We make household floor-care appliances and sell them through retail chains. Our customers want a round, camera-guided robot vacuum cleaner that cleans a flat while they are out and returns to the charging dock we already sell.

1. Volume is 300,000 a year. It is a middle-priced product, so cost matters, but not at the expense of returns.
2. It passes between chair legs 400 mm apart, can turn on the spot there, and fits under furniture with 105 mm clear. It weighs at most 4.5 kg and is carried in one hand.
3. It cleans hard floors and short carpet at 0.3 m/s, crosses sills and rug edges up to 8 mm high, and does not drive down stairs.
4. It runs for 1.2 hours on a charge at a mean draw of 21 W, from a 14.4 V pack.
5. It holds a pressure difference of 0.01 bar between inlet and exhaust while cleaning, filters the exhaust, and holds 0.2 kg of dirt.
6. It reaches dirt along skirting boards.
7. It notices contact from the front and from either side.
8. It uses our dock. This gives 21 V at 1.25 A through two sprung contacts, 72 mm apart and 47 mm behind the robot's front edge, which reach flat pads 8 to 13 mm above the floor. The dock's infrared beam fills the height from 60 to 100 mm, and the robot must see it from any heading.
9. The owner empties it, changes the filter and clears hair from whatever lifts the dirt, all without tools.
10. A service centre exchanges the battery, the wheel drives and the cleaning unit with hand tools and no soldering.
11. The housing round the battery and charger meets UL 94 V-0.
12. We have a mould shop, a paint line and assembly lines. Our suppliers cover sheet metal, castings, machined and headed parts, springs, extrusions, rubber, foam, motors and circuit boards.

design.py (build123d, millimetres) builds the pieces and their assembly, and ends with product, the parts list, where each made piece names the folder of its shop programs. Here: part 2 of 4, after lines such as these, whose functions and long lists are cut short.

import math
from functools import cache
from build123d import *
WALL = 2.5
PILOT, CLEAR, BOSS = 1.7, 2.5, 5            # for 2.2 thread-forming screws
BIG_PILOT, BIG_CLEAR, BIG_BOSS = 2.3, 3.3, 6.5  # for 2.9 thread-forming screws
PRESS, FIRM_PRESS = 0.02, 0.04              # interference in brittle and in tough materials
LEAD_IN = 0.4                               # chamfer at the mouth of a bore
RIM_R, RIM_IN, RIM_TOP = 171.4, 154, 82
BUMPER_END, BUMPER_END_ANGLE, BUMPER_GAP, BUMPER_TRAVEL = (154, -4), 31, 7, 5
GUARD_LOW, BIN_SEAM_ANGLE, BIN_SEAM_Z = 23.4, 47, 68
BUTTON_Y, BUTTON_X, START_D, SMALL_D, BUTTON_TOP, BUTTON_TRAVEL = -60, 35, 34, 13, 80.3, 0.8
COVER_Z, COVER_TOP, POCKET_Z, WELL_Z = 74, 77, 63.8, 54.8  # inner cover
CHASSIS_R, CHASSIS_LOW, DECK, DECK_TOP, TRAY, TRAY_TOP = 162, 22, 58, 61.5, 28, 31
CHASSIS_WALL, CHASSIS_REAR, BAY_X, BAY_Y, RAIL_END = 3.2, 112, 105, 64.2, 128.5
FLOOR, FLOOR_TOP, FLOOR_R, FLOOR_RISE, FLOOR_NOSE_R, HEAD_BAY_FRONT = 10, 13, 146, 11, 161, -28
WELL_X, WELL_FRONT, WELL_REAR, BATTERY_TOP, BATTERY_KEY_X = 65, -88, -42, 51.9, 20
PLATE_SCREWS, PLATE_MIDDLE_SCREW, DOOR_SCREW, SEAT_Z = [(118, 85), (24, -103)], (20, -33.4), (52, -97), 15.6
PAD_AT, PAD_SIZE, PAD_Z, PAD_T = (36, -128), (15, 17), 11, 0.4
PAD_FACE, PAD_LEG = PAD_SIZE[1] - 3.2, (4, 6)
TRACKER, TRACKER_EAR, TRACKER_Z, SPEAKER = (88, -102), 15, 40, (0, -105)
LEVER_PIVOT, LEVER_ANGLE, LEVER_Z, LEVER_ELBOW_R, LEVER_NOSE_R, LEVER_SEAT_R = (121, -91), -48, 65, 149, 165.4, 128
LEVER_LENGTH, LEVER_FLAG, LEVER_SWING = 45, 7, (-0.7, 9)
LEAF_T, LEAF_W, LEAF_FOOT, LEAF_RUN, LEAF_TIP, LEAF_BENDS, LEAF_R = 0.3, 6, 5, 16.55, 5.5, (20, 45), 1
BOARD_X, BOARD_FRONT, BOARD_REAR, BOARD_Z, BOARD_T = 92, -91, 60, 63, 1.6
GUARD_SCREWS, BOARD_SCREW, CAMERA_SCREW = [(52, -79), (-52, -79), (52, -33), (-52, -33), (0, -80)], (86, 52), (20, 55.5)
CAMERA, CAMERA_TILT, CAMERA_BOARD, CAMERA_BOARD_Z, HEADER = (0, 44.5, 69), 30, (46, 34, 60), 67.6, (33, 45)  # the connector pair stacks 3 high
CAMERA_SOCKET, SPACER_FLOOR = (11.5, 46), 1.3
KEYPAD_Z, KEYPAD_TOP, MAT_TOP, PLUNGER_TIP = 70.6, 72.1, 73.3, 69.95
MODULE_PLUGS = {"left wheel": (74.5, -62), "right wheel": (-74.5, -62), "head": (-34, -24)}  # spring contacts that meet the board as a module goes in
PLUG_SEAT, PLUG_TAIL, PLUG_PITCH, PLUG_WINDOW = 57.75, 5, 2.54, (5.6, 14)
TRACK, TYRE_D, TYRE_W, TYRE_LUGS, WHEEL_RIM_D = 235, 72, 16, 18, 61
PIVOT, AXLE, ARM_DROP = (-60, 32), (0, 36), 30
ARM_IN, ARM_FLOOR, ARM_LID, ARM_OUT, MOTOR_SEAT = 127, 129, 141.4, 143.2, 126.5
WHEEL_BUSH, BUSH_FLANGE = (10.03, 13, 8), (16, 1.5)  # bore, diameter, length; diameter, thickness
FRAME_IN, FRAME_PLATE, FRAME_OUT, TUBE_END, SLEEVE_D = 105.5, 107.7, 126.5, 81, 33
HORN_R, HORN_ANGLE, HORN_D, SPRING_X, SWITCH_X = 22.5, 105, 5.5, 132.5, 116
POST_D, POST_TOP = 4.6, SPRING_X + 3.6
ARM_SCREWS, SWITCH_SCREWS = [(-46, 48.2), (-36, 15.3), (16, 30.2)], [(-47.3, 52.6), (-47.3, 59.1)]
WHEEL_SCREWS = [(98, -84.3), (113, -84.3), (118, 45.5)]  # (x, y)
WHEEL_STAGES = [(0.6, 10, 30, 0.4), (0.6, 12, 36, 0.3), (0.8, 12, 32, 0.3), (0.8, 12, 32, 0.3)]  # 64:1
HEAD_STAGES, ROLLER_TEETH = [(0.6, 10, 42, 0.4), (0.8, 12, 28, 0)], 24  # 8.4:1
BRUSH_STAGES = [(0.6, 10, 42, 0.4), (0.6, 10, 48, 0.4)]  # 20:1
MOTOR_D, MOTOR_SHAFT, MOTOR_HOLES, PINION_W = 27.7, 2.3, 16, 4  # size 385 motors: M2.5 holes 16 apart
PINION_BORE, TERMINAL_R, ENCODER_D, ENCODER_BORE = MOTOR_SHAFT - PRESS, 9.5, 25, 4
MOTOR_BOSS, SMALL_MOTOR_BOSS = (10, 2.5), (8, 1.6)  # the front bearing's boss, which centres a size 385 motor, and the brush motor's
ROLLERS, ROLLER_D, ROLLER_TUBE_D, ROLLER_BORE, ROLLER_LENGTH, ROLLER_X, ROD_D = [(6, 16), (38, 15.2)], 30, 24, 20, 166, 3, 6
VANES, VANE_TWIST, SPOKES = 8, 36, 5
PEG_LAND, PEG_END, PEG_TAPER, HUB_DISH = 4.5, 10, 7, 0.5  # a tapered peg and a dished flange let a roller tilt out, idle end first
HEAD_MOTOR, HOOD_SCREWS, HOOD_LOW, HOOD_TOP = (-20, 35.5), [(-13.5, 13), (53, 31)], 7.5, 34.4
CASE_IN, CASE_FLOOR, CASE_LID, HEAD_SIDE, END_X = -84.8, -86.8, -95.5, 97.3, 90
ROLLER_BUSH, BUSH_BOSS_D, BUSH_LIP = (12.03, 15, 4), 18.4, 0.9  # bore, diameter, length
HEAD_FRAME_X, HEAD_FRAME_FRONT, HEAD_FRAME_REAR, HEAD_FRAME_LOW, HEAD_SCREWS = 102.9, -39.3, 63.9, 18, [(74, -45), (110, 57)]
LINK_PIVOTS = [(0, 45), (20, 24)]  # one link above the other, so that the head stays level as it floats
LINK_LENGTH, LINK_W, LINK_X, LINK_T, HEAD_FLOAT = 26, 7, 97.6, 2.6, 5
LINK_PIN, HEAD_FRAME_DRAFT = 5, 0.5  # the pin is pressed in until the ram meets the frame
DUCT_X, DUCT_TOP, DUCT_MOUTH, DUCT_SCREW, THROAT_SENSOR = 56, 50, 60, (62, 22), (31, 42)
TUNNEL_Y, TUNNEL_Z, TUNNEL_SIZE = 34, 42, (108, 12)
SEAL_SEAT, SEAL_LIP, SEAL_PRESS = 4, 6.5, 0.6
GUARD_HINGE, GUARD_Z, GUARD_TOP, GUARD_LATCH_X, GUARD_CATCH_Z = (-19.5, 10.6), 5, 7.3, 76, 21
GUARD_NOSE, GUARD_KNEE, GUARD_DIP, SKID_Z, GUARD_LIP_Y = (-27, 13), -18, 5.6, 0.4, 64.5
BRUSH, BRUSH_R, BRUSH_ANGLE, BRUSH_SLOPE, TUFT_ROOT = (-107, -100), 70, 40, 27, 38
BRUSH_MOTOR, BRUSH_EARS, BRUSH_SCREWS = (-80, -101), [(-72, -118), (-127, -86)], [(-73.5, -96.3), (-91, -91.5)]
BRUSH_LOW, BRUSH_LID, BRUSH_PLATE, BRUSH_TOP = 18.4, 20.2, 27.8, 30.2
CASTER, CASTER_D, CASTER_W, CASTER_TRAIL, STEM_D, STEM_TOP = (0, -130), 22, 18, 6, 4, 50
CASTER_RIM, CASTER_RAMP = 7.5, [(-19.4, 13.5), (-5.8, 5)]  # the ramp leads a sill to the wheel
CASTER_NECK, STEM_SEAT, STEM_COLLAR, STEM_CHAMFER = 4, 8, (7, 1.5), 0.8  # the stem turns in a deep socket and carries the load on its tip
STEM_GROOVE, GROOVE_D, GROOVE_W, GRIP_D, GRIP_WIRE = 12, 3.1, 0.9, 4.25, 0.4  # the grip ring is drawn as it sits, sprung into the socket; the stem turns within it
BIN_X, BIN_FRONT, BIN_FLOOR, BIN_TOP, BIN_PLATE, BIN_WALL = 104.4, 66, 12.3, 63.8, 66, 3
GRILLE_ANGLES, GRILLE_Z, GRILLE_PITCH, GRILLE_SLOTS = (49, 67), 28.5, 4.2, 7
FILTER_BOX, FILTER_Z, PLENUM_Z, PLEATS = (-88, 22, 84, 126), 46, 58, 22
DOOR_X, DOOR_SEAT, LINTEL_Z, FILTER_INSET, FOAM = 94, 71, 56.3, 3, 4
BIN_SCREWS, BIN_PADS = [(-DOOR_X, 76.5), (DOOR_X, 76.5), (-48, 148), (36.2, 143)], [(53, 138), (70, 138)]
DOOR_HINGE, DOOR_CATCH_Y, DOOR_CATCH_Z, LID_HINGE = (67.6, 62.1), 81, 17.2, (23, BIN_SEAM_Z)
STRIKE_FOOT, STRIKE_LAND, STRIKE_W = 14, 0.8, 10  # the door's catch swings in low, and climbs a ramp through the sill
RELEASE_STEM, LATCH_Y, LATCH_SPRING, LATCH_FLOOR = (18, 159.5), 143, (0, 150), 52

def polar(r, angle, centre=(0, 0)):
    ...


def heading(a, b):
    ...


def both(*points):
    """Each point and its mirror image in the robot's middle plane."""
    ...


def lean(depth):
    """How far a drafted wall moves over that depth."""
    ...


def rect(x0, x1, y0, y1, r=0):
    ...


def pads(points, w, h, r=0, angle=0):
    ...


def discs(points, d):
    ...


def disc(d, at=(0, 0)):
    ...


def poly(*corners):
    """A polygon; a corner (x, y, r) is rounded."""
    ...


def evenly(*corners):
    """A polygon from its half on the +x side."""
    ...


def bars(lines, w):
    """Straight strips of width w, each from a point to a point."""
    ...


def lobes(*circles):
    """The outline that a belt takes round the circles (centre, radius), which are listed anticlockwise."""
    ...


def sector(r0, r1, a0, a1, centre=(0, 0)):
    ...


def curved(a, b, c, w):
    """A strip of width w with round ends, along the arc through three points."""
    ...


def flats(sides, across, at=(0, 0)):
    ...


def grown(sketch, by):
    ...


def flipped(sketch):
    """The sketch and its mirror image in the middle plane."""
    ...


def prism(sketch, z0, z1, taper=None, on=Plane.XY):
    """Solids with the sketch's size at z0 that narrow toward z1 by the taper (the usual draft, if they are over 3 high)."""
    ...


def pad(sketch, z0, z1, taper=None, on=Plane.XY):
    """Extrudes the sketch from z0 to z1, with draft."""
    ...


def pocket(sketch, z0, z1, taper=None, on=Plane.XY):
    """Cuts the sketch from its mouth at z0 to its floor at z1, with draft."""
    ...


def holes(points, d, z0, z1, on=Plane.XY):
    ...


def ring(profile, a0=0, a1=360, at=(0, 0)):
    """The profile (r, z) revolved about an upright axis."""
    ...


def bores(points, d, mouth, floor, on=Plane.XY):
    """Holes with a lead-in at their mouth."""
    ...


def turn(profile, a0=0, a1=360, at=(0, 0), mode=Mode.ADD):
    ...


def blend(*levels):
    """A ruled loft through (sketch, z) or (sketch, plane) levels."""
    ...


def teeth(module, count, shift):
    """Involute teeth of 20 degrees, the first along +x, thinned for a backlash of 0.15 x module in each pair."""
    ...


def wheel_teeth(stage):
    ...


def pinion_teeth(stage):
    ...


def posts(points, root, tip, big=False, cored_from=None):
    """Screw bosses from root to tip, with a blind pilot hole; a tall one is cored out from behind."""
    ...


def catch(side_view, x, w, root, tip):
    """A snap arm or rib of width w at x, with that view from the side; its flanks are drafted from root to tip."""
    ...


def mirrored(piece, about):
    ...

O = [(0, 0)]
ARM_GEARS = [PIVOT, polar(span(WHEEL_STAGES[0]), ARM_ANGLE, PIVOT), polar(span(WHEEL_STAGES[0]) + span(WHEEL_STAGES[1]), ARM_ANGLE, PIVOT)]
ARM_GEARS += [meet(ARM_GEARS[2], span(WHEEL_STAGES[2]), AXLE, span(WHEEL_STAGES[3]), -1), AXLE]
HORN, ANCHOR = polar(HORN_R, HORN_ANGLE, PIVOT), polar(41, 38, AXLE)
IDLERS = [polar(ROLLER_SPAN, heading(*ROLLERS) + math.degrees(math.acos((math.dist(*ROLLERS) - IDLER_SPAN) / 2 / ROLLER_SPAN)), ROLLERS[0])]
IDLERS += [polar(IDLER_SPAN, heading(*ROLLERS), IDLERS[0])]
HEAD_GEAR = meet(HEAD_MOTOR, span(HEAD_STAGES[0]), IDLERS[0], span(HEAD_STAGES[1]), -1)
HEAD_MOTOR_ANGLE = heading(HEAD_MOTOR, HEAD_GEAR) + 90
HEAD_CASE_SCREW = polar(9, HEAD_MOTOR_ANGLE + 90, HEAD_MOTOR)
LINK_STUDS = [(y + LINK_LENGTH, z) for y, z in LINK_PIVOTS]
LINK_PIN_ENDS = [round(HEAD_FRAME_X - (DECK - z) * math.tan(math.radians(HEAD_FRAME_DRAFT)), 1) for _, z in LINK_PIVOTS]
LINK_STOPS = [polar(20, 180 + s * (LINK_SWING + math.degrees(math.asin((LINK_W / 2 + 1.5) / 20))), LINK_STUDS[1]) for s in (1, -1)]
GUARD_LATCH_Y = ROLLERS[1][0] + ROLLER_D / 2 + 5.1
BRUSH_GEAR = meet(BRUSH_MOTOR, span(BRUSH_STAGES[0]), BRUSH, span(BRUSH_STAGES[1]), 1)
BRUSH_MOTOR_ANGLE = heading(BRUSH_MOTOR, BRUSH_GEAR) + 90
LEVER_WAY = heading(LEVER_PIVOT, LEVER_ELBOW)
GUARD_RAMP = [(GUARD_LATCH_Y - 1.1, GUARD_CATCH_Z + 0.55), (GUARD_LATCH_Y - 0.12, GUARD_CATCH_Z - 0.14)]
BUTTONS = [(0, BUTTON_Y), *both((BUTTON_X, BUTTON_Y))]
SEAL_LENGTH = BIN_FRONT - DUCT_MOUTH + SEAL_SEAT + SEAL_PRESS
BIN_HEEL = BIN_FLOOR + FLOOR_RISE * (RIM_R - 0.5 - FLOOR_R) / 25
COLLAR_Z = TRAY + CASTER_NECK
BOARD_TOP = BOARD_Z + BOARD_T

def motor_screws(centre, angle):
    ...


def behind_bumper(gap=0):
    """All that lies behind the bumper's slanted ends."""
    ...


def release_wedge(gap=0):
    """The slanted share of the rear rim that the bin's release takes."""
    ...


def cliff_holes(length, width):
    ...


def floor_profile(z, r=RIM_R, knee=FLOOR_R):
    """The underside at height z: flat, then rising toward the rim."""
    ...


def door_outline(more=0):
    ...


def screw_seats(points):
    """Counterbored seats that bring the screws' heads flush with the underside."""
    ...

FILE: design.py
def make_bottom_plate():
    outline = disc(2 * CHASSIS_R, (0, BUMPER_TRAVEL)) + (disc(2 * FLOOR_NOSE_R) & rect(-75, 75, -200, 0)) + (behind_bumper(BUMPER_GAP) & disc(2 * 171))
    bay = evenly((100.8, HEAD_BAY_FRONT, 3), (100.8, BAY_Y - 5), (BAY_X, BAY_Y - 1), (BAY_X, 119), (119, 119), (119, 190))
    ribs = bars([((-96, y), (96, y)) for y in (-30.5, -37.3)] + [((x, -37.3), (x, -30.5)) for x in range(-90, 91, 30)], 1.6) - discs(both(PLATE_MIDDLE_SCREW), 9)
    wheel = poly((108.3, -42, 3), (125.8, -42, 2), (125.8, -63, 3), (138, -63, 3), (144, -60.5, 2), (146, -50, 3), (146, 21, 6), (127.5, 26, 3), (127.5, 36, 3), (108.3, 36, 3))
    with BuildPart() as part:
        turn(floor_profile(FLOOR, 172) + floor_profile(FLOOR_TOP, 172, FLOOR_R + 1.6)[::-1])
        pocket(disc(360) - outline + bay + flipped(wheel) + lobes((BRUSH, 13), (polar(20, heading((0, 0), BRUSH), BRUSH), 13)), 0, 30, 0)
        pocket(door_outline(0.3) + disc(41, CASTER) + pads(both(PAD_AT), 19.4, 23.4, 2) + disc(23, TRACKER) + cliff_holes(17, 6), 0, 30, 0)
        pocket(pads([(x, SPEAKER[1] + 5) for x in range(-16, 17, 4)], 2.8, 13, 1.1), FLOOR, FLOOR_TOP)  # sound slots
        pad(ribs, FLOOR_TOP, SEAT_Z, 1)  # they stiffen the strip that carries the battery door's tongues
        screw_seats(both(*PLATE_SCREWS, PLATE_MIDDLE_SCREW))
    return part.part


def make_battery_door():
    with BuildPart() as part:
        pad(door_outline(), FLOOR, FLOOR_TOP)
        pocket(poly((WELL_REAR + 0.5, FLOOR_TOP), (WELL_REAR - 0.3, FLOOR), (WELL_REAR + 1, FLOOR)), -70, 70, 0, Plane.YZ)  # bevel on which it swings
        screw_seats(both(DOOR_SCREW))
        pad(pads(both((35, WELL_REAR + 0.7)), 14, 5.4), FLOOR_TOP, FLOOR_TOP + 1.5)  # tongues that lie on the bottom plate
    return part.part


def make_bump_lever():
    """Drawn about its pivot; turned over, it serves on the other side."""
    here = lambda r: (polar(r, LEVER_ANGLE)[0] - LEVER_PIVOT[0], polar(r, LEVER_ANGLE)[1] - LEVER_PIVOT[1])
    with BuildPart() as part:
        pad(bars([((0, 0), polar(LEVER_LENGTH, LEVER_WAY))], 5), -1, 1)  # its thin end is the flag
        pad(bars([((0, 0), polar(LEVER_LENGTH - LEVER_FLAG, LEVER_WAY))], 5) + bars([(here(LEVER_ELBOW_R - 3), here(LEVER_NOSE_R))], 6) + disc(8, here(LEVER_NOSE_R)), -1.5, 1.5)
        pad(bars([(here(LEVER_ELBOW_R - 7), here(LEVER_ELBOW_R))], 2.6), -1.3, 1.3)  # spring tongue
        pad(disc(8), 0, 3)
        pad(disc(8), 0, -3)
        for s in (1, -1):
            bores(O, 4.2, 3 * s, 0)
    return part.part


def bent_strip(t, r, runs, bends):
    """The side view of a strip that starts along +x on y = 0 and bends up (+) or down (-) between its straight runs."""
    lines, at, way = ([], []), (0, t / 2), 0
    for run, bend in zip(runs, (*bends, 0)):
        end = polar(run, way, at)
        for line, s in zip(lines, (1, -1)):
            line.append(Edge.make_line(polar(t / 2, way + s * 90, at), polar(t / 2, way + s * 90, end)))
        at = end
        if bend:
            hand = math.copysign(1, bend)
            centre = polar(r + t / 2, way + hand * 90, at)
            for line, s in zip(lines, (1, -1)):
                line.append(Edge.make_three_point_arc(*[polar(r + t / 2 - s * hand * t / 2, way - hand * 90 + k * bend / 2, centre) for k in range(3)]))
            at, way = polar(r + t / 2, way - hand * 90 + bend, centre), way + bend
    ends = [Edge.make_line(lines[0][k] @ u, lines[1][k] @ u) for k, u in ((0, 0), (-1, 1))]
    return Sketch([Face(Wire(lines[0] + lines[1] + ends))])


def make_contact_pad():
    """A plated face on z = 0, with two legs that are pressed into slots and take the wire."""
    w, length = PAD_SIZE
    with BuildPart() as part:
        pad(pads(O, w, PAD_FACE, 1), 0, PAD_T)
        for angle in (90, 270):
            pad(bent_strip(PAD_T, PAD_T, (length / 2 - 2 * PAD_T, PAD_LEG[1]), (90,)), -PAD_LEG[0] / 2, PAD_LEG[0] / 2, 0, Plane.XZ.rotated((0, 0, angle)))
    return part.part


def make_contact_leaf():
    """A spring contact; its screw hole is the origin."""
    with BuildPart() as part:
        pad(Pos(-LEAF_FOOT, 0) * bent_strip(LEAF_T, LEAF_R, (2 * LEAF_FOOT, LEAF_RUN, LEAF_TIP), (LEAF_BENDS[0], -LEAF_BENDS[1])), -LEAF_W / 2, LEAF_W / 2, 0, Plane.XZ)
        holes(O, CLEAR, 0, LEAF_T)
    return part.part


# ---------------------------------------------------------------- boards and what holds them
def main_board_outline():
    return evenly((BOARD_X - 7, BOARD_FRONT), (BOARD_X, BOARD_FRONT + 9), (BOARD_X, BOARD_REAR))


def make_main_board():
    with BuildPart() as part:
        pad(main_board_outline(), 0, BOARD_T)
        holes(GUARD_SCREWS + both(BOARD_SCREW, CAMERA_SCREW), 2.7, 0, BOARD_T)
        holes(both(HEAD_SCREWS[0]), 8, 0, BOARD_T)
    return part.part


def camera_board_outline():
    x, front, rear = CAMERA_BOARD
    return evenly((6, CAMERA[1] + 5), (6, front), (x, front), (x, rear))


def make_camera_board():
    with BuildPart() as part:
        pad(camera_board_outline(), 0, 1)
        holes(both(CAMERA_SCREW), 2.7, 0, 1)
    return part.part


def make_encoder_board():
    with BuildPart() as part:
        pad(disc(ENCODER_D), 0, 1)
        holes(O, ENCODER_BORE, 0, 1)
        holes(both((TERMINAL_R, 0)), 2.2, 0, 1)  # on the motor's terminals
    return part.part


def make_board_spacer():
    x, front, rear = CAMERA_BOARD
    with BuildPart() as part:
        pad(rect(-x, x, front, rear, 2), 0, CAMERA_BOARD_Z - BOARD_TOP)
        pocket(rect(-x + 1.5, x - 1.5, front + 1.5, rear - 1.5, 1) - discs(both(CAMERA_SCREW), 7), CAMERA_BOARD_Z - BOARD_TOP, SPACER_FLOOR)
        pad(pads([(0, CAMERA[1] + 1.2)], 10, 7.6) - pads([CAMERA[:2]], 7.6, 7.6), SPACER_FLOOR, SPACER_FLOOR + 1.5)  # ribs that place the camera
        pocket(pads([HEADER], 10, 9), 0, SPACER_FLOOR)
        holes(both(CAMERA_SCREW), CLEAR, 0, CAMERA_BOARD_Z - BOARD_TOP)
    return part.part


def make_board_guard():
    with BuildPart() as part:
        pad(rect(-59, 59, -88, -27, 5), KEYPAD_Z, KEYPAD_TOP)
        pad(discs(GUARD_SCREWS, 8), KEYPAD_Z, BOARD_TOP)
        pocket(discs(GUARD_SCREWS, 5.4), KEYPAD_TOP, BOARD_TOP + 1.5)
        holes(GUARD_SCREWS, CLEAR, BOARD_TOP, BOARD_TOP + 1.5)
        holes(BUTTONS, 9, KEYPAD_Z, KEYPAD_TOP)
        pad(discs(both((BUTTON_X / 2 + 4, BUTTON_Y)), 2.5), KEYPAD_TOP, COVER_Z - 0.3)
    return part.part


def make_key_mat():
    outline = rect(-BUTTON_X - 11, BUTTON_X + 11, BUTTON_Y - 10, BUTTON_Y + 10, 4)
    with BuildPart() as part:
        pad(outline, KEYPAD_TOP, MAT_TOP)
        pad(outline - grown(outline, -1.6), MAT_TOP, COVER_Z)
        pad(discs(BUTTONS, 3), KEYPAD_TOP, PLUNGER_TIP)
        holes(both((BUTTON_X / 2 + 4, BUTTON_Y)), 2.5, KEYPAD_TOP, MAT_TOP)
    return part.part


# ---------------------------------------------------------------- wheel modules
def make_pinion():
    with BuildPart() as part:
        pad(pinion_teeth(WHEEL_STAGES[0]), 0, PINION_W, 0)
        holes(O, PINION_BORE, 0, PINION_W)
    return part.part


def cluster(driven, driving, wheel, pinion, pin):
    """A wheel and the next stage's pinion in one piece; the wheel's outer face is cored out to a web."""
    with BuildPart() as part:
        pad(wheel_teeth(driven), 0, wheel, 0)
        pad(pinion_teeth(driving), wheel, wheel + pinion, 0)
        pocket(disc(driven[0] * (driven[2] - 8)) - disc(pin + 3), 0, wheel - 1.8)
        bores(O, pin + 0.12, 0, wheel + pinion)
    return part.part


def make_wheel_gear_a():
    return cluster(*WHEEL_STAGES[0:2], 2.6, 4.9, 2)


def make_wheel_gear_b():
    return cluster(*WHEEL_STAGES[1:3], 3.6, 4.8, 3)


def make_wheel_gear_c():
    return cluster(*WHEEL_STAGES[2:4], 4, 4.6, 3)


def make_wheel_output():
    """The last wheel, with the journal and the hexagon that carry the road wheel; z = 0 is the gearbox's floor."""
    with BuildPart() as part:
        pad(wheel_teeth(WHEEL_STAGES[3]), 3.7, 7.7, 0)
        pocket(disc(19) - disc(9.5), 7.7, 5.7)
        pad(disc(12), 3.7, 0.2)
        pad(disc(9.85), 0.2, -8.3, 0.5)
        pad(flats(6, 6.95), -8.3, -15)
        pad(disc(6.9), 7.7, 12.2)
        pad(disc(5.9), 12.2, 15.2)
        holes(O, BIG_PILOT, -15, -6.5)
        pocket(disc(3.4), 15.2, -5)
    return part.part


def arm_outline(more=0):
    top, bottom = motor_screws(PIVOT, HORN_ANGLE)
    return lobes((top, 5 + more), (PIVOT, 6.4 + more), (bottom, 5 + more), (ARM_GEARS[3], 15.8 + more), (AXLE, 15.8 + more))


def spring_post(at, root):
    """It takes a hook of the wheel's spring; a screw and a washer keep the hook on."""
    pad(disc(POST_D, at), root, POST_TOP)
    holes([at], PILOT, POST_TOP, POST_TOP - 6.7)


@cache
def make_left_arm():
    """The suspension arm is the gearbox; its sleeve holds the motor and is the pivot's greased journal."""
    a, b, c = ARM_GEARS[1:4]
    shoulder = ARM_FLOOR - WHEEL_BUSH[2] + BUSH_FLANGE[1]
    with BuildPart() as part:
        pad(arm_outline() + disc(SLEEVE_D + 2, PIVOT) + discs(ARM_SCREWS, 5.8) + lobes((HORN, 3.4), (PIVOT, 8)), ARM_IN, ARM_FLOOR)
        pad(arm_outline() + discs(ARM_SCREWS, 5.8), ARM_FLOOR, ARM_LID)
        pocket(arm_outline(-1.8), ARM_LID, ARM_FLOOR)
        pad(disc(SLEEVE_D, PIVOT) - disc(MOTOR_D + 0.4, PIVOT), ARM_IN, ARM_IN - 32)
        pad(disc(MOTOR_D - 3, PIVOT), ARM_IN, MOTOR_SEAT)
        pad(disc(17, AXLE), ARM_IN, shoulder)
        bores([AXLE], WHEEL_BUSH[1] - FIRM_PRESS, shoulder, ARM_FLOOR)
        pad(disc(HORN_D, HORN), ARM_IN, FRAME_IN - 0.2)
        holes([HORN], PILOT, FRAME_IN - 0.2, FRAME_IN + 6.5)
        spring_post(HORN, ARM_FLOOR)
        for centre, pin, top in ((a, 2, 0.2), (b, 3, 3.4), (c, 3, 3.2)):
            pad(disc(pin + 3, centre), ARM_FLOOR, ARM_FLOOR + top)
            holes([centre], pin - PRESS, ARM_FLOOR + top, ARM_IN + 0.9)
        bores([PIVOT], MOTOR_BOSS[0] + 0.1, MOTOR_SEAT, ARM_FLOOR)
        holes(motor_screws(PIVOT, HORN_ANGLE), 2.7, MOTOR_SEAT, ARM_FLOOR)
        holes(ARM_SCREWS, PILOT, ARM_LID, ARM_LID - 8)
    return part.part


@cache
def make_left_arm_cover():
    a, b, c = ARM_GEARS[1:4]
    with BuildPart() as part:
        pad(arm_outline() + discs(ARM_SCREWS, 5.8), ARM_LID, ARM_OUT)
        pad((arm_outline(-1.95) - arm_outline(-3)) - disc(23, polar(13.3, -83, c)), ARM_LID, ARM_LID - 1.2)  # dust lip
        pad(discs([a, b, c], 6.4) + disc(9.5, AXLE), ARM_OUT, ARM_OUT + 2)
        pad(disc(5, a), ARM_LID, ARM_LID - 4.3)
        bores([a], 2.05, ARM_LID - 4.3, ARM_OUT + 0.8)
        bores([b, c], 3.05, ARM_LID, ARM_OUT + 0.8)
        bores([AXLE], 6.1, ARM_LID, ARM_OUT + 1.15)
        holes(ARM_SCREWS, CLEAR, ARM_LID, ARM_OUT)
    return part.part


def horn_track(w, short=0):
    return curved(*[polar(HORN_R, a, PIVOT) for a in (HORN_ANGLE - short, HORN_ANGLE - ARM_DROP / 2, HORN_ANGLE - ARM_DROP + short)], w)


ROBOT_TOP = Plane(origin=(0, 0, 0), x_dir=(1, 0, 0), z_dir=(0, 1, 0))  # in a piece that is drawn lying down: the robot's y, -x, z


def tongue_windows():
    """For the module's spring contacts, and for the horn's washer."""
    x, y = MODULE_PLUGS["left wheel"]
    return pads([(y, -x)], *PLUG_WINDOW[::-1]) + rect(-70.5, -50, -FRAME_IN, 8.5 - FRAME_IN)

@cache
def make_left_wheel_frame():
    tube, fender, top = SLEEVE_D + 4.6, TYRE_D / 2 + 3, DECK
    plug_x, plug_y = MODULE_PLUGS["left wheel"]
    stops = horn_track(HORN_D + 5.6) + sector(17.5, HORN_R, HORN_ANGLE - ARM_DROP - 5, HORN_ANGLE + 5, PIVOT)
    plate = (disc(2 * fender, AXLE) & rect(-50, 50, 13.5, 80)) + disc(tube, PIVOT) + poly((-89, top), (-89, 50), (-60, 16), (0, 16), (50, 48), (50, top))
    with BuildPart() as part:
        pad(plate + stops + disc(5.7, ANCHOR) + rect(-50, -20, 50, 61.7), FRAME_IN, FRAME_PLATE)
        pad(disc(tube, PIVOT), FRAME_PLATE, FRAME_OUT)
        pad(disc(tube, PIVOT), FRAME_IN, TUBE_END)
        # a tongue on two ribs carries the spring contacts
        pad(rect(-74, -47.5, DECK - 2.2, DECK) + rect(-74, -72, 43, DECK) + rect(-49.5, -47.5, 43, DECK), FRAME_IN, TUBE_END, 0.5)
        pad(pads([(plug_y, DECK - 1.1)], PLUG_WINDOW[1] + 6, 2.2), FRAME_IN, plug_x - 5, 0.5)
        pocket(tongue_windows(), DECK - 2.2, DECK, 0, ROBOT_TOP)
        # the fender carries the spring's pull from its anchor to the tube
        pad(sector(fender - 1.8, fender, -30, 168, AXLE) + disc(5.7, ANCHOR) + bars([(polar(fender - 1, 165.5, AXLE), polar(tube / 2 - 1, 35, PIVOT))], 2.2), FRAME_PLATE, FRAME_OUT)
        pad(disc(5.25, ANCHOR), FRAME_OUT, ARM_FLOOR - 0.1)
        spring_post(ANCHOR, ARM_FLOOR - 0.1)
        # the arm's horn meets the ends of this track; the drop switch sits on its rear end
        pad(stops + discs(SWITCH_SCREWS, BOSS), FRAME_PLATE, SWITCH_X)
        pad(grown(stops, -0.15) & sector(10, 40, HORN_ANGLE, HORN_ANGLE + 30, PIVOT), SWITCH_X, FRAME_OUT)
        pocket(horn_track(HORN_D + 0.6, 0.72), ARM_IN, FRAME_IN - 1)
        holes(SWITCH_SCREWS, PILOT, SWITCH_X, SWITCH_X - 8)
        pocket(disc(SLEEVE_D + 0.4, PIVOT), ARM_IN, TUBE_END - 1)
        bores([PIVOT], SLEEVE_D + 0.3, FRAME_OUT, FRAME_OUT - 1)
        # shelves for the three screws
        pad(rect(-89, -79.5, DECK - 2.5, DECK) + poly((32.6, DECK - 2.5), (50, DECK - 2.5), (50, DECK), (31, DECK)), FRAME_IN, 122.5, 0.5)
        pad(rect(-89, -79.5, DECK - 2.5, DECK), FRAME_IN, 93.5, 0.5)
        holes([(y, -x) for x, y in WHEEL_SCREWS], BIG_CLEAR, DECK - 3, DECK + 1, ROBOT_TOP)
    return part.part


def make_right_arm():
    return mirrored(make_left_arm(), Plane.XY)


def make_right_arm_cover():
    return mirrored(make_left_arm_cover(), Plane.XY)


def make_right_wheel_frame():
    return mirrored(make_left_wheel_frame(), Plane.XY)


def make_encoder_cap():
    """A rubber plug and grommet: the wheel's lead swings in its slot."""
    bore = SLEEVE_D + 0.44 - 2 * lean(ARM_IN - TUBE_END)
    with BuildPart() as part:
        pad(disc(SLEEVE_D + 4), 0, -1.6)
        pad(disc(bore + 0.6) - disc(bore - 3), 0, 3)
        pocket(curved(polar(9, 90 - ARM_DROP), polar(9, 90), polar(9, 90 + ARM_DROP), 6), 0, -1.6)
    return part.part


@cache
def make_wheel():
    half, r = TYRE_W / 2, WHEEL_RIM_D / 2
    boss = ARM_IN - 6.3 - TRACK / 2
    with BuildPart() as part:
        pad(disc(WHEEL_RIM_D - 2), -1.25, 1.25)
        turn([(r - 2.5, 0), (r - 2.2, -half), (r - lean(half), -half), (r, 0), (r - lean(half), half), (r - 2.2, half)])
        for s in (1, -1):
            pad(bars([(polar(10 if s > 0 else 5, a), polar(r - 1.5, a)) for a in range(0, 360, 45)], 1.6), s * 1.25, s * 4.2)
        pad(disc(12.5), 1.25, boss)
        pad(disc(12.5), -1.25, -5.5, 2)
        pocket(flats(6, 7.05), boss, boss - 6.7)
        holes(O, BIG_CLEAR, -6, 0)
    return part.part


def make_tyre():
    """Moulded over the wheel, with two staggered rows of lugs."""
    half, r, pitch = TYRE_W / 2, TYRE_D / 2, 360 / TYRE_LUGS
    with BuildPart() as part:
        turn([(WHEEL_RIM_D / 2 - lean(half), -half), (r - 2.6, -half), (r - 2.5, 0), (r - 2.6, half), (WHEEL_RIM_D / 2 - lean(half), half), (WHEEL_RIM_D / 2, 0)])
        for s, start in ((1, 0), (-1, pitch / 2)):
            add([ring([(r - 3, 0), (r, 0), (r - 0.1, s * (half - 1)), (r - 1, s * half), (r - 3, s * half)], start + k * pitch - 0.24 * pitch, start + k * pitch + 0.24 * pitch) for k in range(TYRE_LUGS)])
    return part.part


def coil(outer, wire, length):
    with BuildPart() as part:
        pad(disc(outer) - disc(outer - 2 * wire), 0, length, 0)
    return part.part


# outer diameter, wire, fitted length; the wheel's spring is drawn between its posts, without the hooks that reach round them
WHEEL_SPRING, BUMP_SPRING, LATCH_COIL = (7, 1, round(math.dist(HORN, ANCHOR) - POST_D, 1)), (5, 0.4, LEVER_ELBOW_R - 3 - LEVER_SEAT_R), (8, 0.6, BIN_TOP - LATCH_FLOOR)


def make_wheel_spring():
    return coil(*WHEEL_SPRING)


def make_bump_spring():
    return coil(*BUMP_SPRING)


def make_latch_spring():
    return coil(*LATCH_COIL)


# ---------------------------------------------------------------- cleaning head
def make_head_frame():
    outer = rect(-HEAD_FRAME_X, HEAD_FRAME_X, HEAD_FRAME_FRONT, HEAD_FRAME_REAR, 3)
    (fx, fy), (rx, ry) = HEAD_SCREWS
    with BuildPart() as part:
        pad(outer, DECK, HEAD_FRAME_LOW, HEAD_FRAME_DRAFT)
        pocket(rect(2.15 - HEAD_FRAME_X, HEAD_FRAME_X - 2.15, HEAD_FRAME_FRONT + 2.9, HEAD_FRAME_REAR - 2.6, 1), HEAD_FRAME_LOW, DECK - 2.2, HEAD_FRAME_DRAFT)
        pad(pads(both((fx, fy + 1.5)), 9, 12, 3) + pads(both((rx - 2.5, ry)), 14, 9, 3), DECK, DECK - 2.2)
        holes(both(*HEAD_SCREWS), BIG_CLEAR, DECK, DECK - 2.2)
        pocket(rect(-DUCT_X - 6, DUCT_X + 6, 60, 70), HEAD_FRAME_LOW, DECK)  # for the duct's seal
        pocket(pads(both((GUARD_LATCH_X, HEAD_FRAME_REAR)), 12, 8), HEAD_FRAME_LOW, GUARD_CATCH_Z + 4 + HEAD_FLOAT)  # for the guard's snaps
        pocket(pads([(0, TUNNEL_Y - 5)], 20, 28, 2), DECK, DECK - 2.2)  # for the dirt sensor and its leads when the head is up
        pocket(pads([MODULE_PLUGS["head"]], 9, 19, 1), DECK, PLUG_SEAT)
        pocket(pads([MODULE_PLUGS["head"]], *PLUG_WINDOW), DECK, DECK - 2.2)
        pad(pads(both((PLATE_MIDDLE_SCREW[0], HEAD_FRAME_FRONT + 3.5)), 5.6, 4), DECK - 2.2, HEAD_FRAME_LOW)
        posts(both(PLATE_MIDDLE_SCREW), DECK - 2.2, SEAT_Z, big=True, cored_from=DECK)
        for s in (1, -1):
            for pivot, end in zip(LINK_PIVOTS, LINK_PIN_ENDS):
                bores([pivot], 3 - PRESS, s * (end + 0.1), s * LINK_X, Plane.YZ)
    return part.part


def hood_section(more=0):
    (front, _), (rear, _) = ROLLERS
    r = ROLLER_D / 2 + 3.2 + more
    return poly((front - r - 0.3, HOOD_LOW), (rear + r + 0.3, HOOD_LOW), (rear + r, HOOD_TOP + more, r - 0.2), (front - r, HOOD_TOP + more, r - 0.2))


def make_hood():
    (fy, fz), (ry, rz) = HOOD_SCREWS
    rear = ROLLERS[1][0] + ROLLER_D / 2 + 3.2
    with BuildPart() as part:
        pad(hood_section(), CASE_IN, END_X, 0, Plane.YZ)
        for x, way in ((CASE_IN, 1), (END_X, -1)):  # blocks for the side plates' screws
            pad(rect(x, x + 9 * way, fy - 2.8, fy + 3), HOOD_LOW, fz + 2.8)
            pad(rect(x, x + 9 * way, ry - 6, ry + 2.8), rz - 10, rz + 2.8)
        pad(pads(both((GUARD_LATCH_X, rear + 0.5)), 12, 2.4), HOOD_LOW, GUARD_CATCH_Z)
        pocket(hood_section(-2), CASE_IN - 1, END_X + 1, 0, Plane.YZ)
        pad(discs(both(DUCT_SCREW), BOSS), HOOD_TOP - 2, HOOD_TOP - 6)
        holes(both(DUCT_SCREW), PILOT, HOOD_TOP, HOOD_TOP - 6)
        pocket(rect(-DUCT_X + 3, DUCT_X - 3, 13, 32, 3), HOOD_TOP, HOOD_TOP - 2)  # inlet above the rollers' gap
        for x, way in ((CASE_IN, 1), (END_X, -1)):
            holes(HOOD_SCREWS, PILOT, x, x + 7.8 * way, Plane.YZ)
    return part.part


def duct_room(more=0):
    """The duct's side view: a ramp from the inlet up and back to its mouth."""
    return poly((10 - 1.6 * more, HOOD_TOP), (DUCT_MOUTH + 5, HOOD_TOP), (DUCT_MOUTH + 5, DUCT_TOP - 2 + more), (24 - 0.4 * more, DUCT_TOP - 2 + more, 6 + more))


def duct_body(more, rear):
    return prism(duct_room(more), -70, 70, 0, Plane.YZ)[0] & prism(rect(-DUCT_X + 2 - more, DUCT_X - 2 + more, 0, rear), HOOD_TOP, DUCT_TOP)[0]


def duct_tunnel(mouth=DUCT_MOUTH):
    """The duct's rear half has a floor, and widens toward its mouth."""
    w, high = (size + 2 * lean(mouth - DUCT_MOUTH) for size in TUNNEL_SIZE)
    return prism(pads([(0, TUNNEL_Z)], w, high, 1.5), -mouth, 1 - TUNNEL_Y, on=Plane.XZ)[0]


def make_duct():
    with BuildPart() as part:
        add(duct_body(2, DUCT_MOUTH))
        pad(pads(both((DUCT_SCREW[0] - 2, DUCT_SCREW[1])), 12, 9, 3), HOOD_TOP, HOOD_TOP + 2)
        add([duct_body(0, TUNNEL_Y), duct_tunnel()], mode=Mode.SUBTRACT)
        holes(both(DUCT_SCREW), CLEAR, HOOD_TOP, HOOD_TOP + 2)
        holes([THROAT_SENSOR], 3.1, -DUCT_X - 1, DUCT_X + 1, Plane.YZ)
    return part.part


def make_duct_seal():
    """A short rubber sleeve that is bonded into the duct's mouth. Its flared lip bends on the bin's door and covers the inlet wherever the head floats. Its z is the robot's y."""
    mouth = lambda more: pads(O, *[size - 0.1 + 2 * more for size in TUNNEL_SIZE], 1.5 + more)
    with BuildPart() as part:
        add(blend((mouth(0), 0), (mouth(0), SEAL_LENGTH - 3.2), (mouth(SEAL_LIP), SEAL_LENGTH - 1.3), (mouth(SEAL_LIP), SEAL_LENGTH)))
        add(blend((mouth(-1.2), 0), (mouth(-1.2), SEAL_LENGTH - 2.2), (mouth(SEAL_LIP - 0.5), SEAL_LENGTH)), mode=Mode.SUBTRACT)
    return part.part


def head_case_outline(more=0):
    return lobes((HEAD_MOTOR, 13.4 + more), (HOOD_SCREWS[0], 4.4 + more), (ROLLERS[0], 12.7 + more), (ROLLERS[1], 12.7 + more), (HOOD_SCREWS[1], 4.4 + more), (IDLERS[1], 14.3 + more), (IDLERS[0], 14.3 + more))


def make_head_gearcase():
    """Its gears are greased for life. The rollers' gears run in oiled bushes, behind lips that keep the dirt out."""
    bore, d, length = ROLLER_BUSH
    with BuildPart() as part:
        pad(head_case_outline() + lobes((GUARD_HINGE, 3.1), (HOOD_SCREWS[0], 4)), CASE_IN, CASE_FLOOR)
        pad(head_case_outline() - (head_case_outline(-1.8) - discs(HOOD_SCREWS, 6.2) - disc(5.8, HEAD_CASE_SCREW)), CASE_FLOOR, CASE_LID)
        pad(discs([HEAD_GEAR, *IDLERS], 6), CASE_FLOOR, CASE_FLOOR - 0.3)
        holes([HEAD_GEAR, *IDLERS], 3 - PRESS, CASE_FLOOR - 0.3, CASE_IN - 0.9)
        pad(discs(ROLLERS, BUSH_BOSS_D), CASE_IN, CASE_FLOOR + length + BUSH_LIP)
        bores(ROLLERS, d - FIRM_PRESS, CASE_FLOOR, CASE_FLOOR + length)
        holes(ROLLERS, bore + 0.2, CASE_FLOOR, CASE_FLOOR + length + BUSH_LIP)
        bores([HEAD_MOTOR], MOTOR_BOSS[0] + 0.1, CASE_IN, CASE_FLOOR)
        holes(motor_screws(HEAD_MOTOR, HEAD_MOTOR_ANGLE), 2.7, CASE_IN, CASE_FLOOR)
        holes([GUARD_HINGE], 3.1, CASE_IN, CASE_FLOOR)
        pocket(discs(HOOD_SCREWS, CLEAR + 0.2), CASE_LID, CASE_IN)
        holes([HEAD_CASE_SCREW], PILOT, CASE_LID, CASE_LID + 7.2)
    return part.part


def link_studs(s):
    """Studs for the links, and the pegs that end their swing, on the head's side s."""
    pad(discs(LINK_STUDS + LINK_STOPS, 3), s * HEAD_SIDE, s * (LINK_X + LINK_T), 0)


def make_head_gear_cover():
    with BuildPart() as part:
        pad(head_case_outline() + lobes((LINK_STUDS[1], 4), (ROLLERS[1], 6)), CASE_LID, -HEAD_SIDE)
        pad(discs(IDLERS, 5.2) + discs(ROLLERS, 8), CASE_LID, CASE_LID + 3.6)
        pad(disc(5.5, HEAD_GEAR), CASE_LID, CASE_LID + 1.3)
        bores(IDLERS, 3.05, CASE_LID + 3.6, CASE_LID - 0.3)
        bores([HEAD_GEAR], 3.05, CASE_LID + 1.3, CASE_LID - 0.3)
        bores(ROLLERS, 5.1, CASE_LID + 3.6, CASE_LID)
        holes(HOOD_SCREWS + [HEAD_CASE_SCREW], CLEAR, CASE_LID, -HEAD_SIDE)
        link_studs(-1)
    return part.part


def make_head_end_plate():
    outline = (hood_section() & rect(-30, 70, HOOD_LOW + 0.1, 40)) + lobes((GUARD_HINGE, 3.1), (HOOD_SCREWS[0], 4)) + lobes((HOOD_SCREWS[1], 4), (LINK_STUDS[1], 6))
    outline += lobes((LINK_STUDS[0], 4), ((LINK_STUDS[0][0], HOOD_TOP - 6), 10))  # ear for the upper link
    with BuildPart() as part:
        pad(outline, END_X, END_X + 2.2)
        pad(discs(LINK_STUDS, 6) + discs(LINK_STOPS, 4.4), END_X + 2.2, HEAD_SIDE)
        link_studs(1)
        for y, z in ROLLERS:  # slots for the bearing caps
            pocket(rect(y - 4.6, y + 4.6, 0, z + 4.6), END_X, END_X + 2.2)
        holes(HOOD_SCREWS, CLEAR, END_X, END_X + 2.2)
        holes([GUARD_HINGE], 3.1, END_X, END_X + 2.2)
    return part.part


def make_link():
    with BuildPart() as part:
        pad(lobes(((0, 0), LINK_W / 2), ((LINK_LENGTH, 0), LINK_W / 2)), 0, LINK_T)
        for face in (0, LINK_T):
            bores([(0, 0), (LINK_LENGTH, 0)], 3.15, face, LINK_T / 2)
    return part.part


def make_head_gear():
    with BuildPart() as part:
        add(cluster(*HEAD_STAGES, 3, 5, 3))
        holes(O, 7, 0, 1.2)
    return part.part


def make_idler():
    with BuildPart() as part:
        pad(wheel_teeth(HEAD_STAGES[1]), 0, 4.5, 0)
        for z0, z1 in ((0, 1.3), (4.5, 3.2)):
            pocket(disc(16.5) - disc(6.2), z0, z1)
        holes(O, 3.12, 0, 4.5)
    return part.part


def roller_key(sides, more=0):
    """A square drives the front roller and a hexagon the rear one, so that they can't be swapped."""
    return flats(sides, {4: 6, 6: 7}[sides] + more)


def roller_gear(sides):
    journal = ROLLER_BUSH[2] + BUSH_LIP + 0.3
    with BuildPart() as part:
        pad(teeth(HEAD_STAGES[1][0], ROLLER_TEETH, 0), 0, 4.5, 0)
        pad(disc(11.95), 0, -journal, 0.5)
        pad(disc(4.95), 4.5, 7.5)
        pocket(roller_key(sides, 0.25), -journal, 3)
    return part.part


def make_front_roller_gear():
    return roller_gear(4)


def make_rear_roller_gear():
    return roller_gear(6)


def hub_keys(w):
    """Four ribs on a hub, or their grooves in the roller."""
    return bars([(polar(ROLLER_BORE / 2 - 0.6, a), polar(ROLLER_BORE / 2 + 1, a)) for a in range(45, 360, 90)], w)


@cache
def make_roller():
    """A rubber tube with leaning vanes that meet in chevrons."""
    r, half = ROLLER_TUBE_D / 2, ROLLER_LENGTH / 2
    vane = poly(polar(r - 0.6, -3), polar(ROLLER_D / 2, 14), polar(ROLLER_D / 2, 20), polar(r + 1, 13.5), polar(r - 0.6, 15))
    with BuildPart() as part:
        pad(disc(2 * r), -half, half, 0)
        wing = Solid.extrude_linear_with_rotation(vane.face(), (0, 0, 0), (0, 0, half - 1), VANE_TWIST)
        add([w.rotate(Axis.Z, 360 * k / VANES) for w in (wing, wing.mirror(Plane.XY)) for k in range(VANES)])
        holes(O, ROLLER_BORE, -half, half)
        for s in (1, -1):
            pocket(hub_keys(2), s * half, s * (half - 8.3), 0)
    return part.part


def spoke_section():
    """A hub with curved spokes that give when the roller swallows something large."""
    r = ROLLER_BORE / 2
    section = disc(ROD_D + 3.4)
    for a in range(0, 360, 360 // SPOKES):
        section += curved(polar(4, a), polar(7.2, a - 14), polar(r - 0.5, a + 8), 1.4)
    return section - disc(ROD_D - 0.4)


def make_roller_spokes():
    with BuildPart() as part:
        pad(spoke_section(), 9 - ROLLER_LENGTH / 2, ROLLER_LENGTH / 2 - 9, 0)
    return part.part


def make_roller_axle():
    with BuildPart() as part:
        pad(disc(ROD_D), -ROLLER_LENGTH / 2 + 1, ROLLER_LENGTH / 2 + 7, 0)
    return part.part


def roller_hub(sides):
    """It plugs the roller's end on z = 0; the flange keeps hair from the bearings. With sides, it has a drive peg."""
    bore, flange = ROLLER_BORE + 0.6, 1.5
    with BuildPart() as part:
        pad(disc(ROLLER_TUBE_D + 2), 0, -flange)
        pad(disc(bore) + hub_keys(2) - disc(bore - 3.2), 0, 8)
        pad(disc(ROD_D + 3.6), 0, 8)
        pocket(disc(ROD_D + 0.3), 8, 5 if sides else 2)
        holes(O, ROD_D + 0.1, 5, 1 if sides else -flange)
        if sides:
            root = flange - HUB_DISH
            pad(disc(bore - 1), 0, HUB_DISH)
            pocket(disc(BUSH_BOSS_D + 1.6), -flange, -root)
            pad(roller_key(sides), -root, -PEG_LAND)
            pad(roller_key(sides, -2 * lean(PEG_LAND - root)), -PEG_LAND, -PEG_END, PEG_TAPER)
            pocket(disc(2.5), -PEG_END, -1)
    return part.part


def make_front_drive_hub():
    return roller_hub(4)


def make_rear_drive_hub():
    return roller_hub(6)


def make_idle_hub():
    return roller_hub(0)


def make_bearing_cap():
    with BuildPart() as part:
        pad(disc(18) & rect(-9, 9, -7, 9), 0, 2)
        pad(rect(-4.5, 4.5, -7, 4.5, 0.8), 2, 7)
        holes(O, ROD_D + 0.15, 0, 5.6)
    return part.part


def make_roller_guard():
    """Its skids carry the head, its nose lifts it over a sill, and a pull on either lip opens its snaps."""
    (y, z), (nose_y, nose_z), (front, _), (rear, _) = GUARD_HINGE, GUARD_NOSE, *ROLLERS
    left, right, hook, thick = CASE_IN + 0.3, END_X - 0.3, GUARD_LATCH_Y, GUARD_TOP - GUARD_Z
    nose = poly(GUARD_NOSE, (GUARD_KNEE, GUARD_Z), (GUARD_KNEE + 0.9, GUARD_Z), (GUARD_KNEE + 0.9, GUARD_TOP), (nose_y + 2.9, nose_z + 0.5), (nose_y, nose_z + 0.5))
    skid = poly((GUARD_KNEE + 1.5, GUARD_Z), (front - 6, SKID_Z, 20), (rear + 8, SKID_Z, 20), (hook, GUARD_Z))
    latch = poly((hook, GUARD_TOP), (hook + 1.6, GUARD_TOP), (hook + 1.35, GUARD_CATCH_Z + 3.5), (hook + 0.2, GUARD_CATCH_Z + 3.5), (hook - 1.1, GUARD_CATCH_Z + 1), *GUARD_RAMP)
    with BuildPart() as part:
        pad(rect(left, right, GUARD_KNEE, hook + 2.5) + rect(right, END_X + 5, GUARD_KNEE + 1, hook + 2.5) + pads(both((GUARD_LATCH_X, GUARD_LIP_Y - 3)), 16, 6, 2), GUARD_Z, GUARD_TOP)
        pad(nose, left, right, 0, Plane.YZ)
        for x, way in ((left, 1), (right, -1)):  # hinge pins on their lugs
            pad(rect(x, x + 6 * way, y - 1.45, y + 1.45), z, z - 3)
            pad(disc(2.9, GUARD_HINGE), x - 2.4 * way, x + 6 * way, 0, Plane.YZ)
        pocket(rect(left + 2.4, right - 1.8, front - 13, rear + 13.4, 1), GUARD_Z, GUARD_TOP)
        pocket(pads([(x, front - 14) for x in range(-72, 81, 19)], 9, 9, 1), GUARD_Z, GUARD_TOP)  # notches that let coarse dirt in
        for x in (left + 1.2, right - 0.6):
            catch(skid, x, thick, GUARD_Z, 0)
        for roller_y, roller_z in ROLLERS:  # dips under the bushes' bosses, posts under the bearing caps
            pocket(rect(left, left + 2.4, roller_y - 7, roller_y + 7), GUARD_TOP, GUARD_DIP)
            pad(rect(END_X + 0.4, END_X + 4.6, roller_y - 4, roller_y + 4), GUARD_TOP, roller_z - 7.1)
        for x in (GUARD_LATCH_X, -GUARD_LATCH_X):  # snaps, each over a window
            pocket(rect(x - 5, x + 5, hook - 2, hook), GUARD_Z, GUARD_TOP)
            catch(latch, x, 8, GUARD_TOP, GUARD_CATCH_Z + 4)
    return part.part


# ---------------------------------------------------------------- side brush and caster
def brush_case_outline(more=0):
    return lobes((BRUSH, 17.1 + more), (BRUSH_GEAR, 15.3 + more), (BRUSH_MOTOR, 13 + more))


def make_brush_case():
    with BuildPart() as part:
        pad(brush_case_outline() + lobes((BRUSH_EARS[0], 4), (BRUSH_MOTOR, 6)) + lobes((BRUSH_EARS[1], 4), (BRUSH, 6)), BRUSH_PLATE, BRUSH_TOP)
        pad(brush_case_outline() - brush_case_outline(-1.8), BRUSH_PLATE, BRUSH_LID)
        posts(BRUSH_SCREWS, BRUSH_PLATE, BRUSH_LID)
        pad(disc(7.4, BRUSH), BRUSH_PLATE, BRUSH_PLATE - 3.5)
        pad(disc(5, BRUSH_GEAR), BRUSH_PLATE, BRUSH_PLATE - 0.2)
        bores([BRUSH], 4.1, BRUSH_PLATE - 3.5, BRUSH_PLATE)
        holes([BRUSH_GEAR], 2 - PRESS, BRUSH_PLATE - 0.2, BRUSH_TOP - 0.9)
        bores([BRUSH_MOTOR], SMALL_MOTOR_BOSS[0] + 0.1, BRUSH_TOP, BRUSH_PLATE)
        holes(motor_screws(BRUSH_MOTOR, BRUSH_MOTOR_ANGLE), 2.7, BRUSH_PLATE, BRUSH_TOP)
        holes(BRUSH_EARS, BIG_CLEAR, BRUSH_PLATE, BRUSH_TOP)
    return part.part


def make_brush_cover():
    with BuildPart() as part:
        pad(brush_case_outline(), BRUSH_LOW, BRUSH_LID)
        pad(disc(12, BRUSH), BRUSH_LOW, BRUSH_LOW - 2.1)  # short, so that the hub clears a sill
        pocket(disc(8.15, BRUSH), BRUSH_LID, BRUSH_LOW - 2.1)
        bores([BRUSH], 8.1, BRUSH_LID, BRUSH_LID - 1)
        bores([BRUSH_GEAR], 2.05, BRUSH_LID, BRUSH_LOW + 0.8)
        holes(BRUSH_SCREWS, CLEAR, BRUSH_LOW, BRUSH_LID)
    return part.part


def make_brush_gear():
    return cluster(*BRUSH_STAGES, 3, 4, 2)


def make_brush_output():
    """z = 0 is the brush hub's top face."""
    with BuildPart() as part:
        pad(wheel_teeth(BRUSH_STAGES[1]), 4.5, 7.7, 0)
        pocket(disc(24) - disc(8) - bars([((0, 0), polar(13, a)) for a in (0, 120, 240)], 1.4), 7.7, 6.3)
        pad(disc(7), 7.7, 8)
        pad(disc(7.98), 4.5, 0, 0.5)
        pad(flats(4, 5), 0, -3)
        pad(disc(3.95), 8, 11)
        holes(O, BIG_PILOT, -3, 6)
    return part.part


def make_brush_hub():
    with BuildPart() as part:
        turn([(1.65, -3), (1.65, -4.5), (3.2, -4.5), (3.25, -7.3), (6.2, -7.3), (6.25, -2.2), (9, -2.2), (9, 0, 1), (1.65, 0)])
        pad(bars([(polar(5, a), polar(7.4, a)) for a in (60, 180, 300)], 2), -2.2, -5)  # keys for the arms
        pocket(flats(4, 5.1), 0, -3)
    return part.part


BRUSH_HUB_Z, ARM_KNEE = 16, 21
ARM_ROOT_Z, ARM_TIP_Z = 9.8 - BRUSH_HUB_Z, 2.2 - BRUSH_HUB_Z
ARM_KNEE_Z = ARM_ROOT_Z - (ARM_KNEE - 9) * math.tan(math.radians(BRUSH_SLOPE))
ARM_LINE = [(9, ARM_ROOT_Z), (ARM_KNEE, ARM_KNEE_Z), (TUFT_ROOT - 3, ARM_TIP_Z)]


def tuft_places():
    return [Rot(0, 0, a) * Pos(TUFT_ROOT, 0, ARM_TIP_Z) for a in (0, 120, 240)]


def make_brush_arms():
    """Three elastic arms, moulded over the hub and the roots of the tufts."""
    star = disc(18) + bars([((0, 0), polar(TUFT_ROOT, a)) for a in (0, 120, 240)], 4.4)
    with BuildPart() as part:
        turn([(5, -7.3), (8.5, -7.3), *[(r, z - 1.4) for r, z in ARM_LINE], *[(r, z + 1.4) for r, z in ARM_LINE[::-1]], (8.5, -2.2), (5, -2.2)])
        add(prism(star, -20, 0, 0), mode=Mode.INTERSECT)
        pad(bars([(polar(TUFT_ROOT - 4, a), polar(TUFT_ROOT + 5, a)) for a in (0, 120, 240)], 6), ARM_TIP_Z - 1.5, ARM_TIP_Z + 1.5)
        add([make_brush_hub(), *[place * make_tuft() for place in tuft_places()]], mode=Mode.SUBTRACT)
    return part.part


def make_tuft():
    """Its bristles fan out down to the floor."""
    with BuildPart() as part:
        root, tip = pads(O, 3, 1.2), pads(O, 9, 2 * (BRUSH_HUB_Z + ARM_TIP_Z))
        add(blend((root, Plane.YZ), (root, Plane.YZ.offset(12)), (tip, Plane.YZ.offset(BRUSH_R - TUFT_ROOT))))
    return part.part


def under_caster():
    """The side view of what lies below the fork's ramp."""
    (y0, z0), (y1, z1) = CASTER_RAMP
    return poly((y0 - 30, z0), (y0, z0), (y1, z1), (y1, -20), (y0 - 30, -20))


def make_caster_fork():
    """Its front is cut back to a ramp, which three runners carry on to the wheel.."""
    axle, top, cheek, rim, foot = CASTER_D / 2, TRAY, CASTER_W / 2 + 0.3, CASTER_RIM, COLLAR_Z - STEM_SEAT
    dome = ring([(0, 0), (18.4, 0), (18.2, 18), (12.5, top - 1.6), (0, top - 1.6)])
    with BuildPart() as part:
        turn([(19.4, rim), (19.2, 18, 12), (13, top - 0.5, 3), (3.6, top - 0.5), (3.5, COLLAR_Z), (0, COLLAR_Z), (0, foot), (3.5, foot), (3.6, top - 2.8), (12, top - 2.8, 2), (17.3, 17.5, 10), (17.5, rim)])
        add(Compound(prism(pads(both((cheek + 1.2, CASTER_TRAIL - 2)), 2.4, 13), top - 2, rim)) & dome)
        add(Compound(prism(Sketch() + [rect(x - 1, x + 1, -20, CASTER_RAMP[1][0] - 0.2) for x in (-5.5, 0, 5.5)], top - 2, 0)) & dome)
        pocket(under_caster(), -25, 25, 0, Plane.YZ)
        bores(O, STEM_D - FIRM_PRESS, COLLAR_Z, foot)
        holes([(CASTER_TRAIL, axle)], 3 - FIRM_PRESS, -20, 20, Plane.YZ)
    return part.part


def make_caster_wheel():
    r, half = CASTER_D / 2, CASTER_W / 2
    with BuildPart() as part:
        with BuildSketch(Plane.XZ):
            with BuildLine():
                ThreePointArc((r - 3, -half), (r, 0), (r - 3, half))
                Polyline((r - 3, half), (1.68, half), (1.58, 0), (1.68, -half), (r - 3, -half))
            make_face()
        revolve(axis=Axis.Z)
        for s in (1, -1):
            pocket(disc(13.4) - disc(6.4), s * half, s * 1.2)
    return part.part


def make_caster_stem():
    """z = 0 is under its collar."""
    r, groove, tip, (collar_d, collar_t) = STEM_D / 2, STEM_GROOVE, STEM_TOP - COLLAR_Z, STEM_COLLAR
    with BuildPart() as part:
        turn([(0, -STEM_SEAT), (r - LEAD_IN, -STEM_SEAT), (r, LEAD_IN - STEM_SEAT), (r, 0), (collar_d / 2, 0), (collar_d / 2, collar_t, 0.3), (r, collar_t),
              (r, groove), (GROOVE_D / 2, groove), (GROOVE_D / 2, groove + GROOVE_W), (r, groove + GROOVE_W), (r, tip - STEM_CHAMFER), (r - STEM_CHAMFER, tip), (0, tip)])
    return part.part


# ---------------------------------------------------------------- bin
def bin_room(inset=0):
    """The bin's body, or the room inside it."""
    wall = RIM_R - inset
    drum = ring([*floor_profile(BIN_FLOOR + inset, wall - 0.5), (wall, BIN_TOP), (0, BIN_TOP)], 20, 160)
    return drum & Compound(prism(rect(-BIN_X + inset, BIN_X - inset, DOOR_SEAT + 2 if inset == BIN_WALL else BAY_Y + 0.2, 190), BIN_TOP, BIN_FLOOR))


def grille_slots():
    right, left = (polar(RIM_R, a)[0] for a in GRILLE_ANGLES)
    slots = pads([((left + right) / 2, GRILLE_Z + k * GRILLE_PITCH) for k in range(GRILLE_SLOTS)], right - left, 2.4, 0.6)
    return Compound(prism(slots, -120, -RIM_R, 0, Plane.XZ)) - prism(disc(2 * (RIM_R - BIN_WALL - 0.8)), 0, BIN_TOP, 0)


def door_recess(front=60):
    """It is drafted along y, so that the gasket's seat stands square."""
    x = BIN_X - 2.9 + lean(DOOR_SEAT - front)
    return prism(rect(-x, x, BIN_FLOOR - 2, BIN_TOP + 2), -front, -DOOR_SEAT, on=Plane.XZ)[0]

def make_bin_base():
    flange = poly((DOOR_SEAT + 1, BIN_TOP), (DOOR_SEAT + 1, BIN_TOP - 1), (DOOR_SEAT + 6, DECK_TOP), (140, DECK_TOP), (140, BIN_TOP))
    foot, crest = (DOOR_SEAT, STRIKE_FOOT), (DOOR_CATCH_Y - STRIKE_LAND, DOOR_CATCH_Z - 0.15)
    with BuildPart() as part:
        add(bin_room())
        turn([(RIM_R - 0.5, BIN_HEEL), (RIM_R, BIN_TOP), (RIM_R - WALL, BIN_TOP), (RIM_R - WALL + 0.4, BIN_HEEL)], BIN_SEAM_ANGLE, 180 - BIN_SEAM_ANGLE)  # wings that meet the guards
        pocket(flipped(sector(160, 180, 40, BIN_SEAM_ANGLE + 0.35)), BIN_FLOOR, BIN_TOP)
        add(bin_room(BIN_WALL), mode=Mode.SUBTRACT)
        pad(sector(RIM_R - 2.3, RIM_R, BIN_SEAM_ANGLE + 0.2, 180 - BIN_SEAM_ANGLE - 0.2) - release_wedge(0.8), BIN_TOP, BIN_SEAM_Z)
        for s in (1, -1):  # flanges that ride on the chassis' rails
            add(prism(flange, s * (BIN_X - 1), s * (BAY_X + WALL), 0, Plane.YZ)[0] & prism(disc(2 * RIM_R - 2), 0, BIN_TOP + 1, 0)[0])
        add(grille_slots(), mode=Mode.SUBTRACT)
        # the door's recess and opening, whose sill and jambs seat its gasket; hinge notches and the catch's ramp
        add(door_recess(), mode=Mode.SUBTRACT)
        pocket(rect(-DOOR_X, DOOR_X, 60, 75), BIN_TOP, DOOR_CATCH_Z - 0.6)
        pocket(pads(both((BIN_X - 1, DOOR_HINGE[0])), 5, 3.1), BIN_TOP, DOOR_HINGE[1] - 1.5)
        pad(poly(foot, (DOOR_CATCH_Y, STRIKE_FOOT), (DOOR_CATCH_Y, crest[1]), crest), -STRIKE_W / 2, STRIKE_W / 2, 0, Plane.YZ)
        pocket(poly(foot, crest, (DOOR_SEAT, crest[1])), -STRIKE_W / 2, STRIKE_W / 2, 0, Plane.YZ)
        # the fan's room and the screw pillars
        wall = Compound(prism(poly((35, 75), (DOOR_X, 75), (DOOR_X, 77.4), (37.4, 77.4), (37.4, 170), (35, 170)), BIN_FLOOR, BIN_TOP))
        add(wall & bin_room(1))
        pocket(rect(30, 42, FILTER_BOX[2] - 2.3, FILTER_BOX[3] + 2.3), BIN_TOP, PLENUM_Z - 2.05)
        add(Compound(prism(discs(BIN_SCREWS, 9.4), BIN_FLOOR, BIN_TOP)) & bin_room(1))
        pocket(discs(BIN_SCREWS, 5.6), BIN_FLOOR - 1, BIN_TOP - 10)
        holes(BIN_SCREWS, BIG_PILOT, BIN_TOP, BIN_TOP - 8.6)
    return part.part


def bin_plan():
    return (rect(-BIN_X, BIN_X, BIN_FRONT + 3.6, 190) + pads(both((BIN_X - 1.2, BIN_FRONT + 2)), 2.4, 6)) & disc(2 * (RIM_R - 2.5))


def latch_box(more=0):
    return rect(-24 - more, 24 + more, LATCH_Y - 9 - more, 164.4 + more, 2 + more)
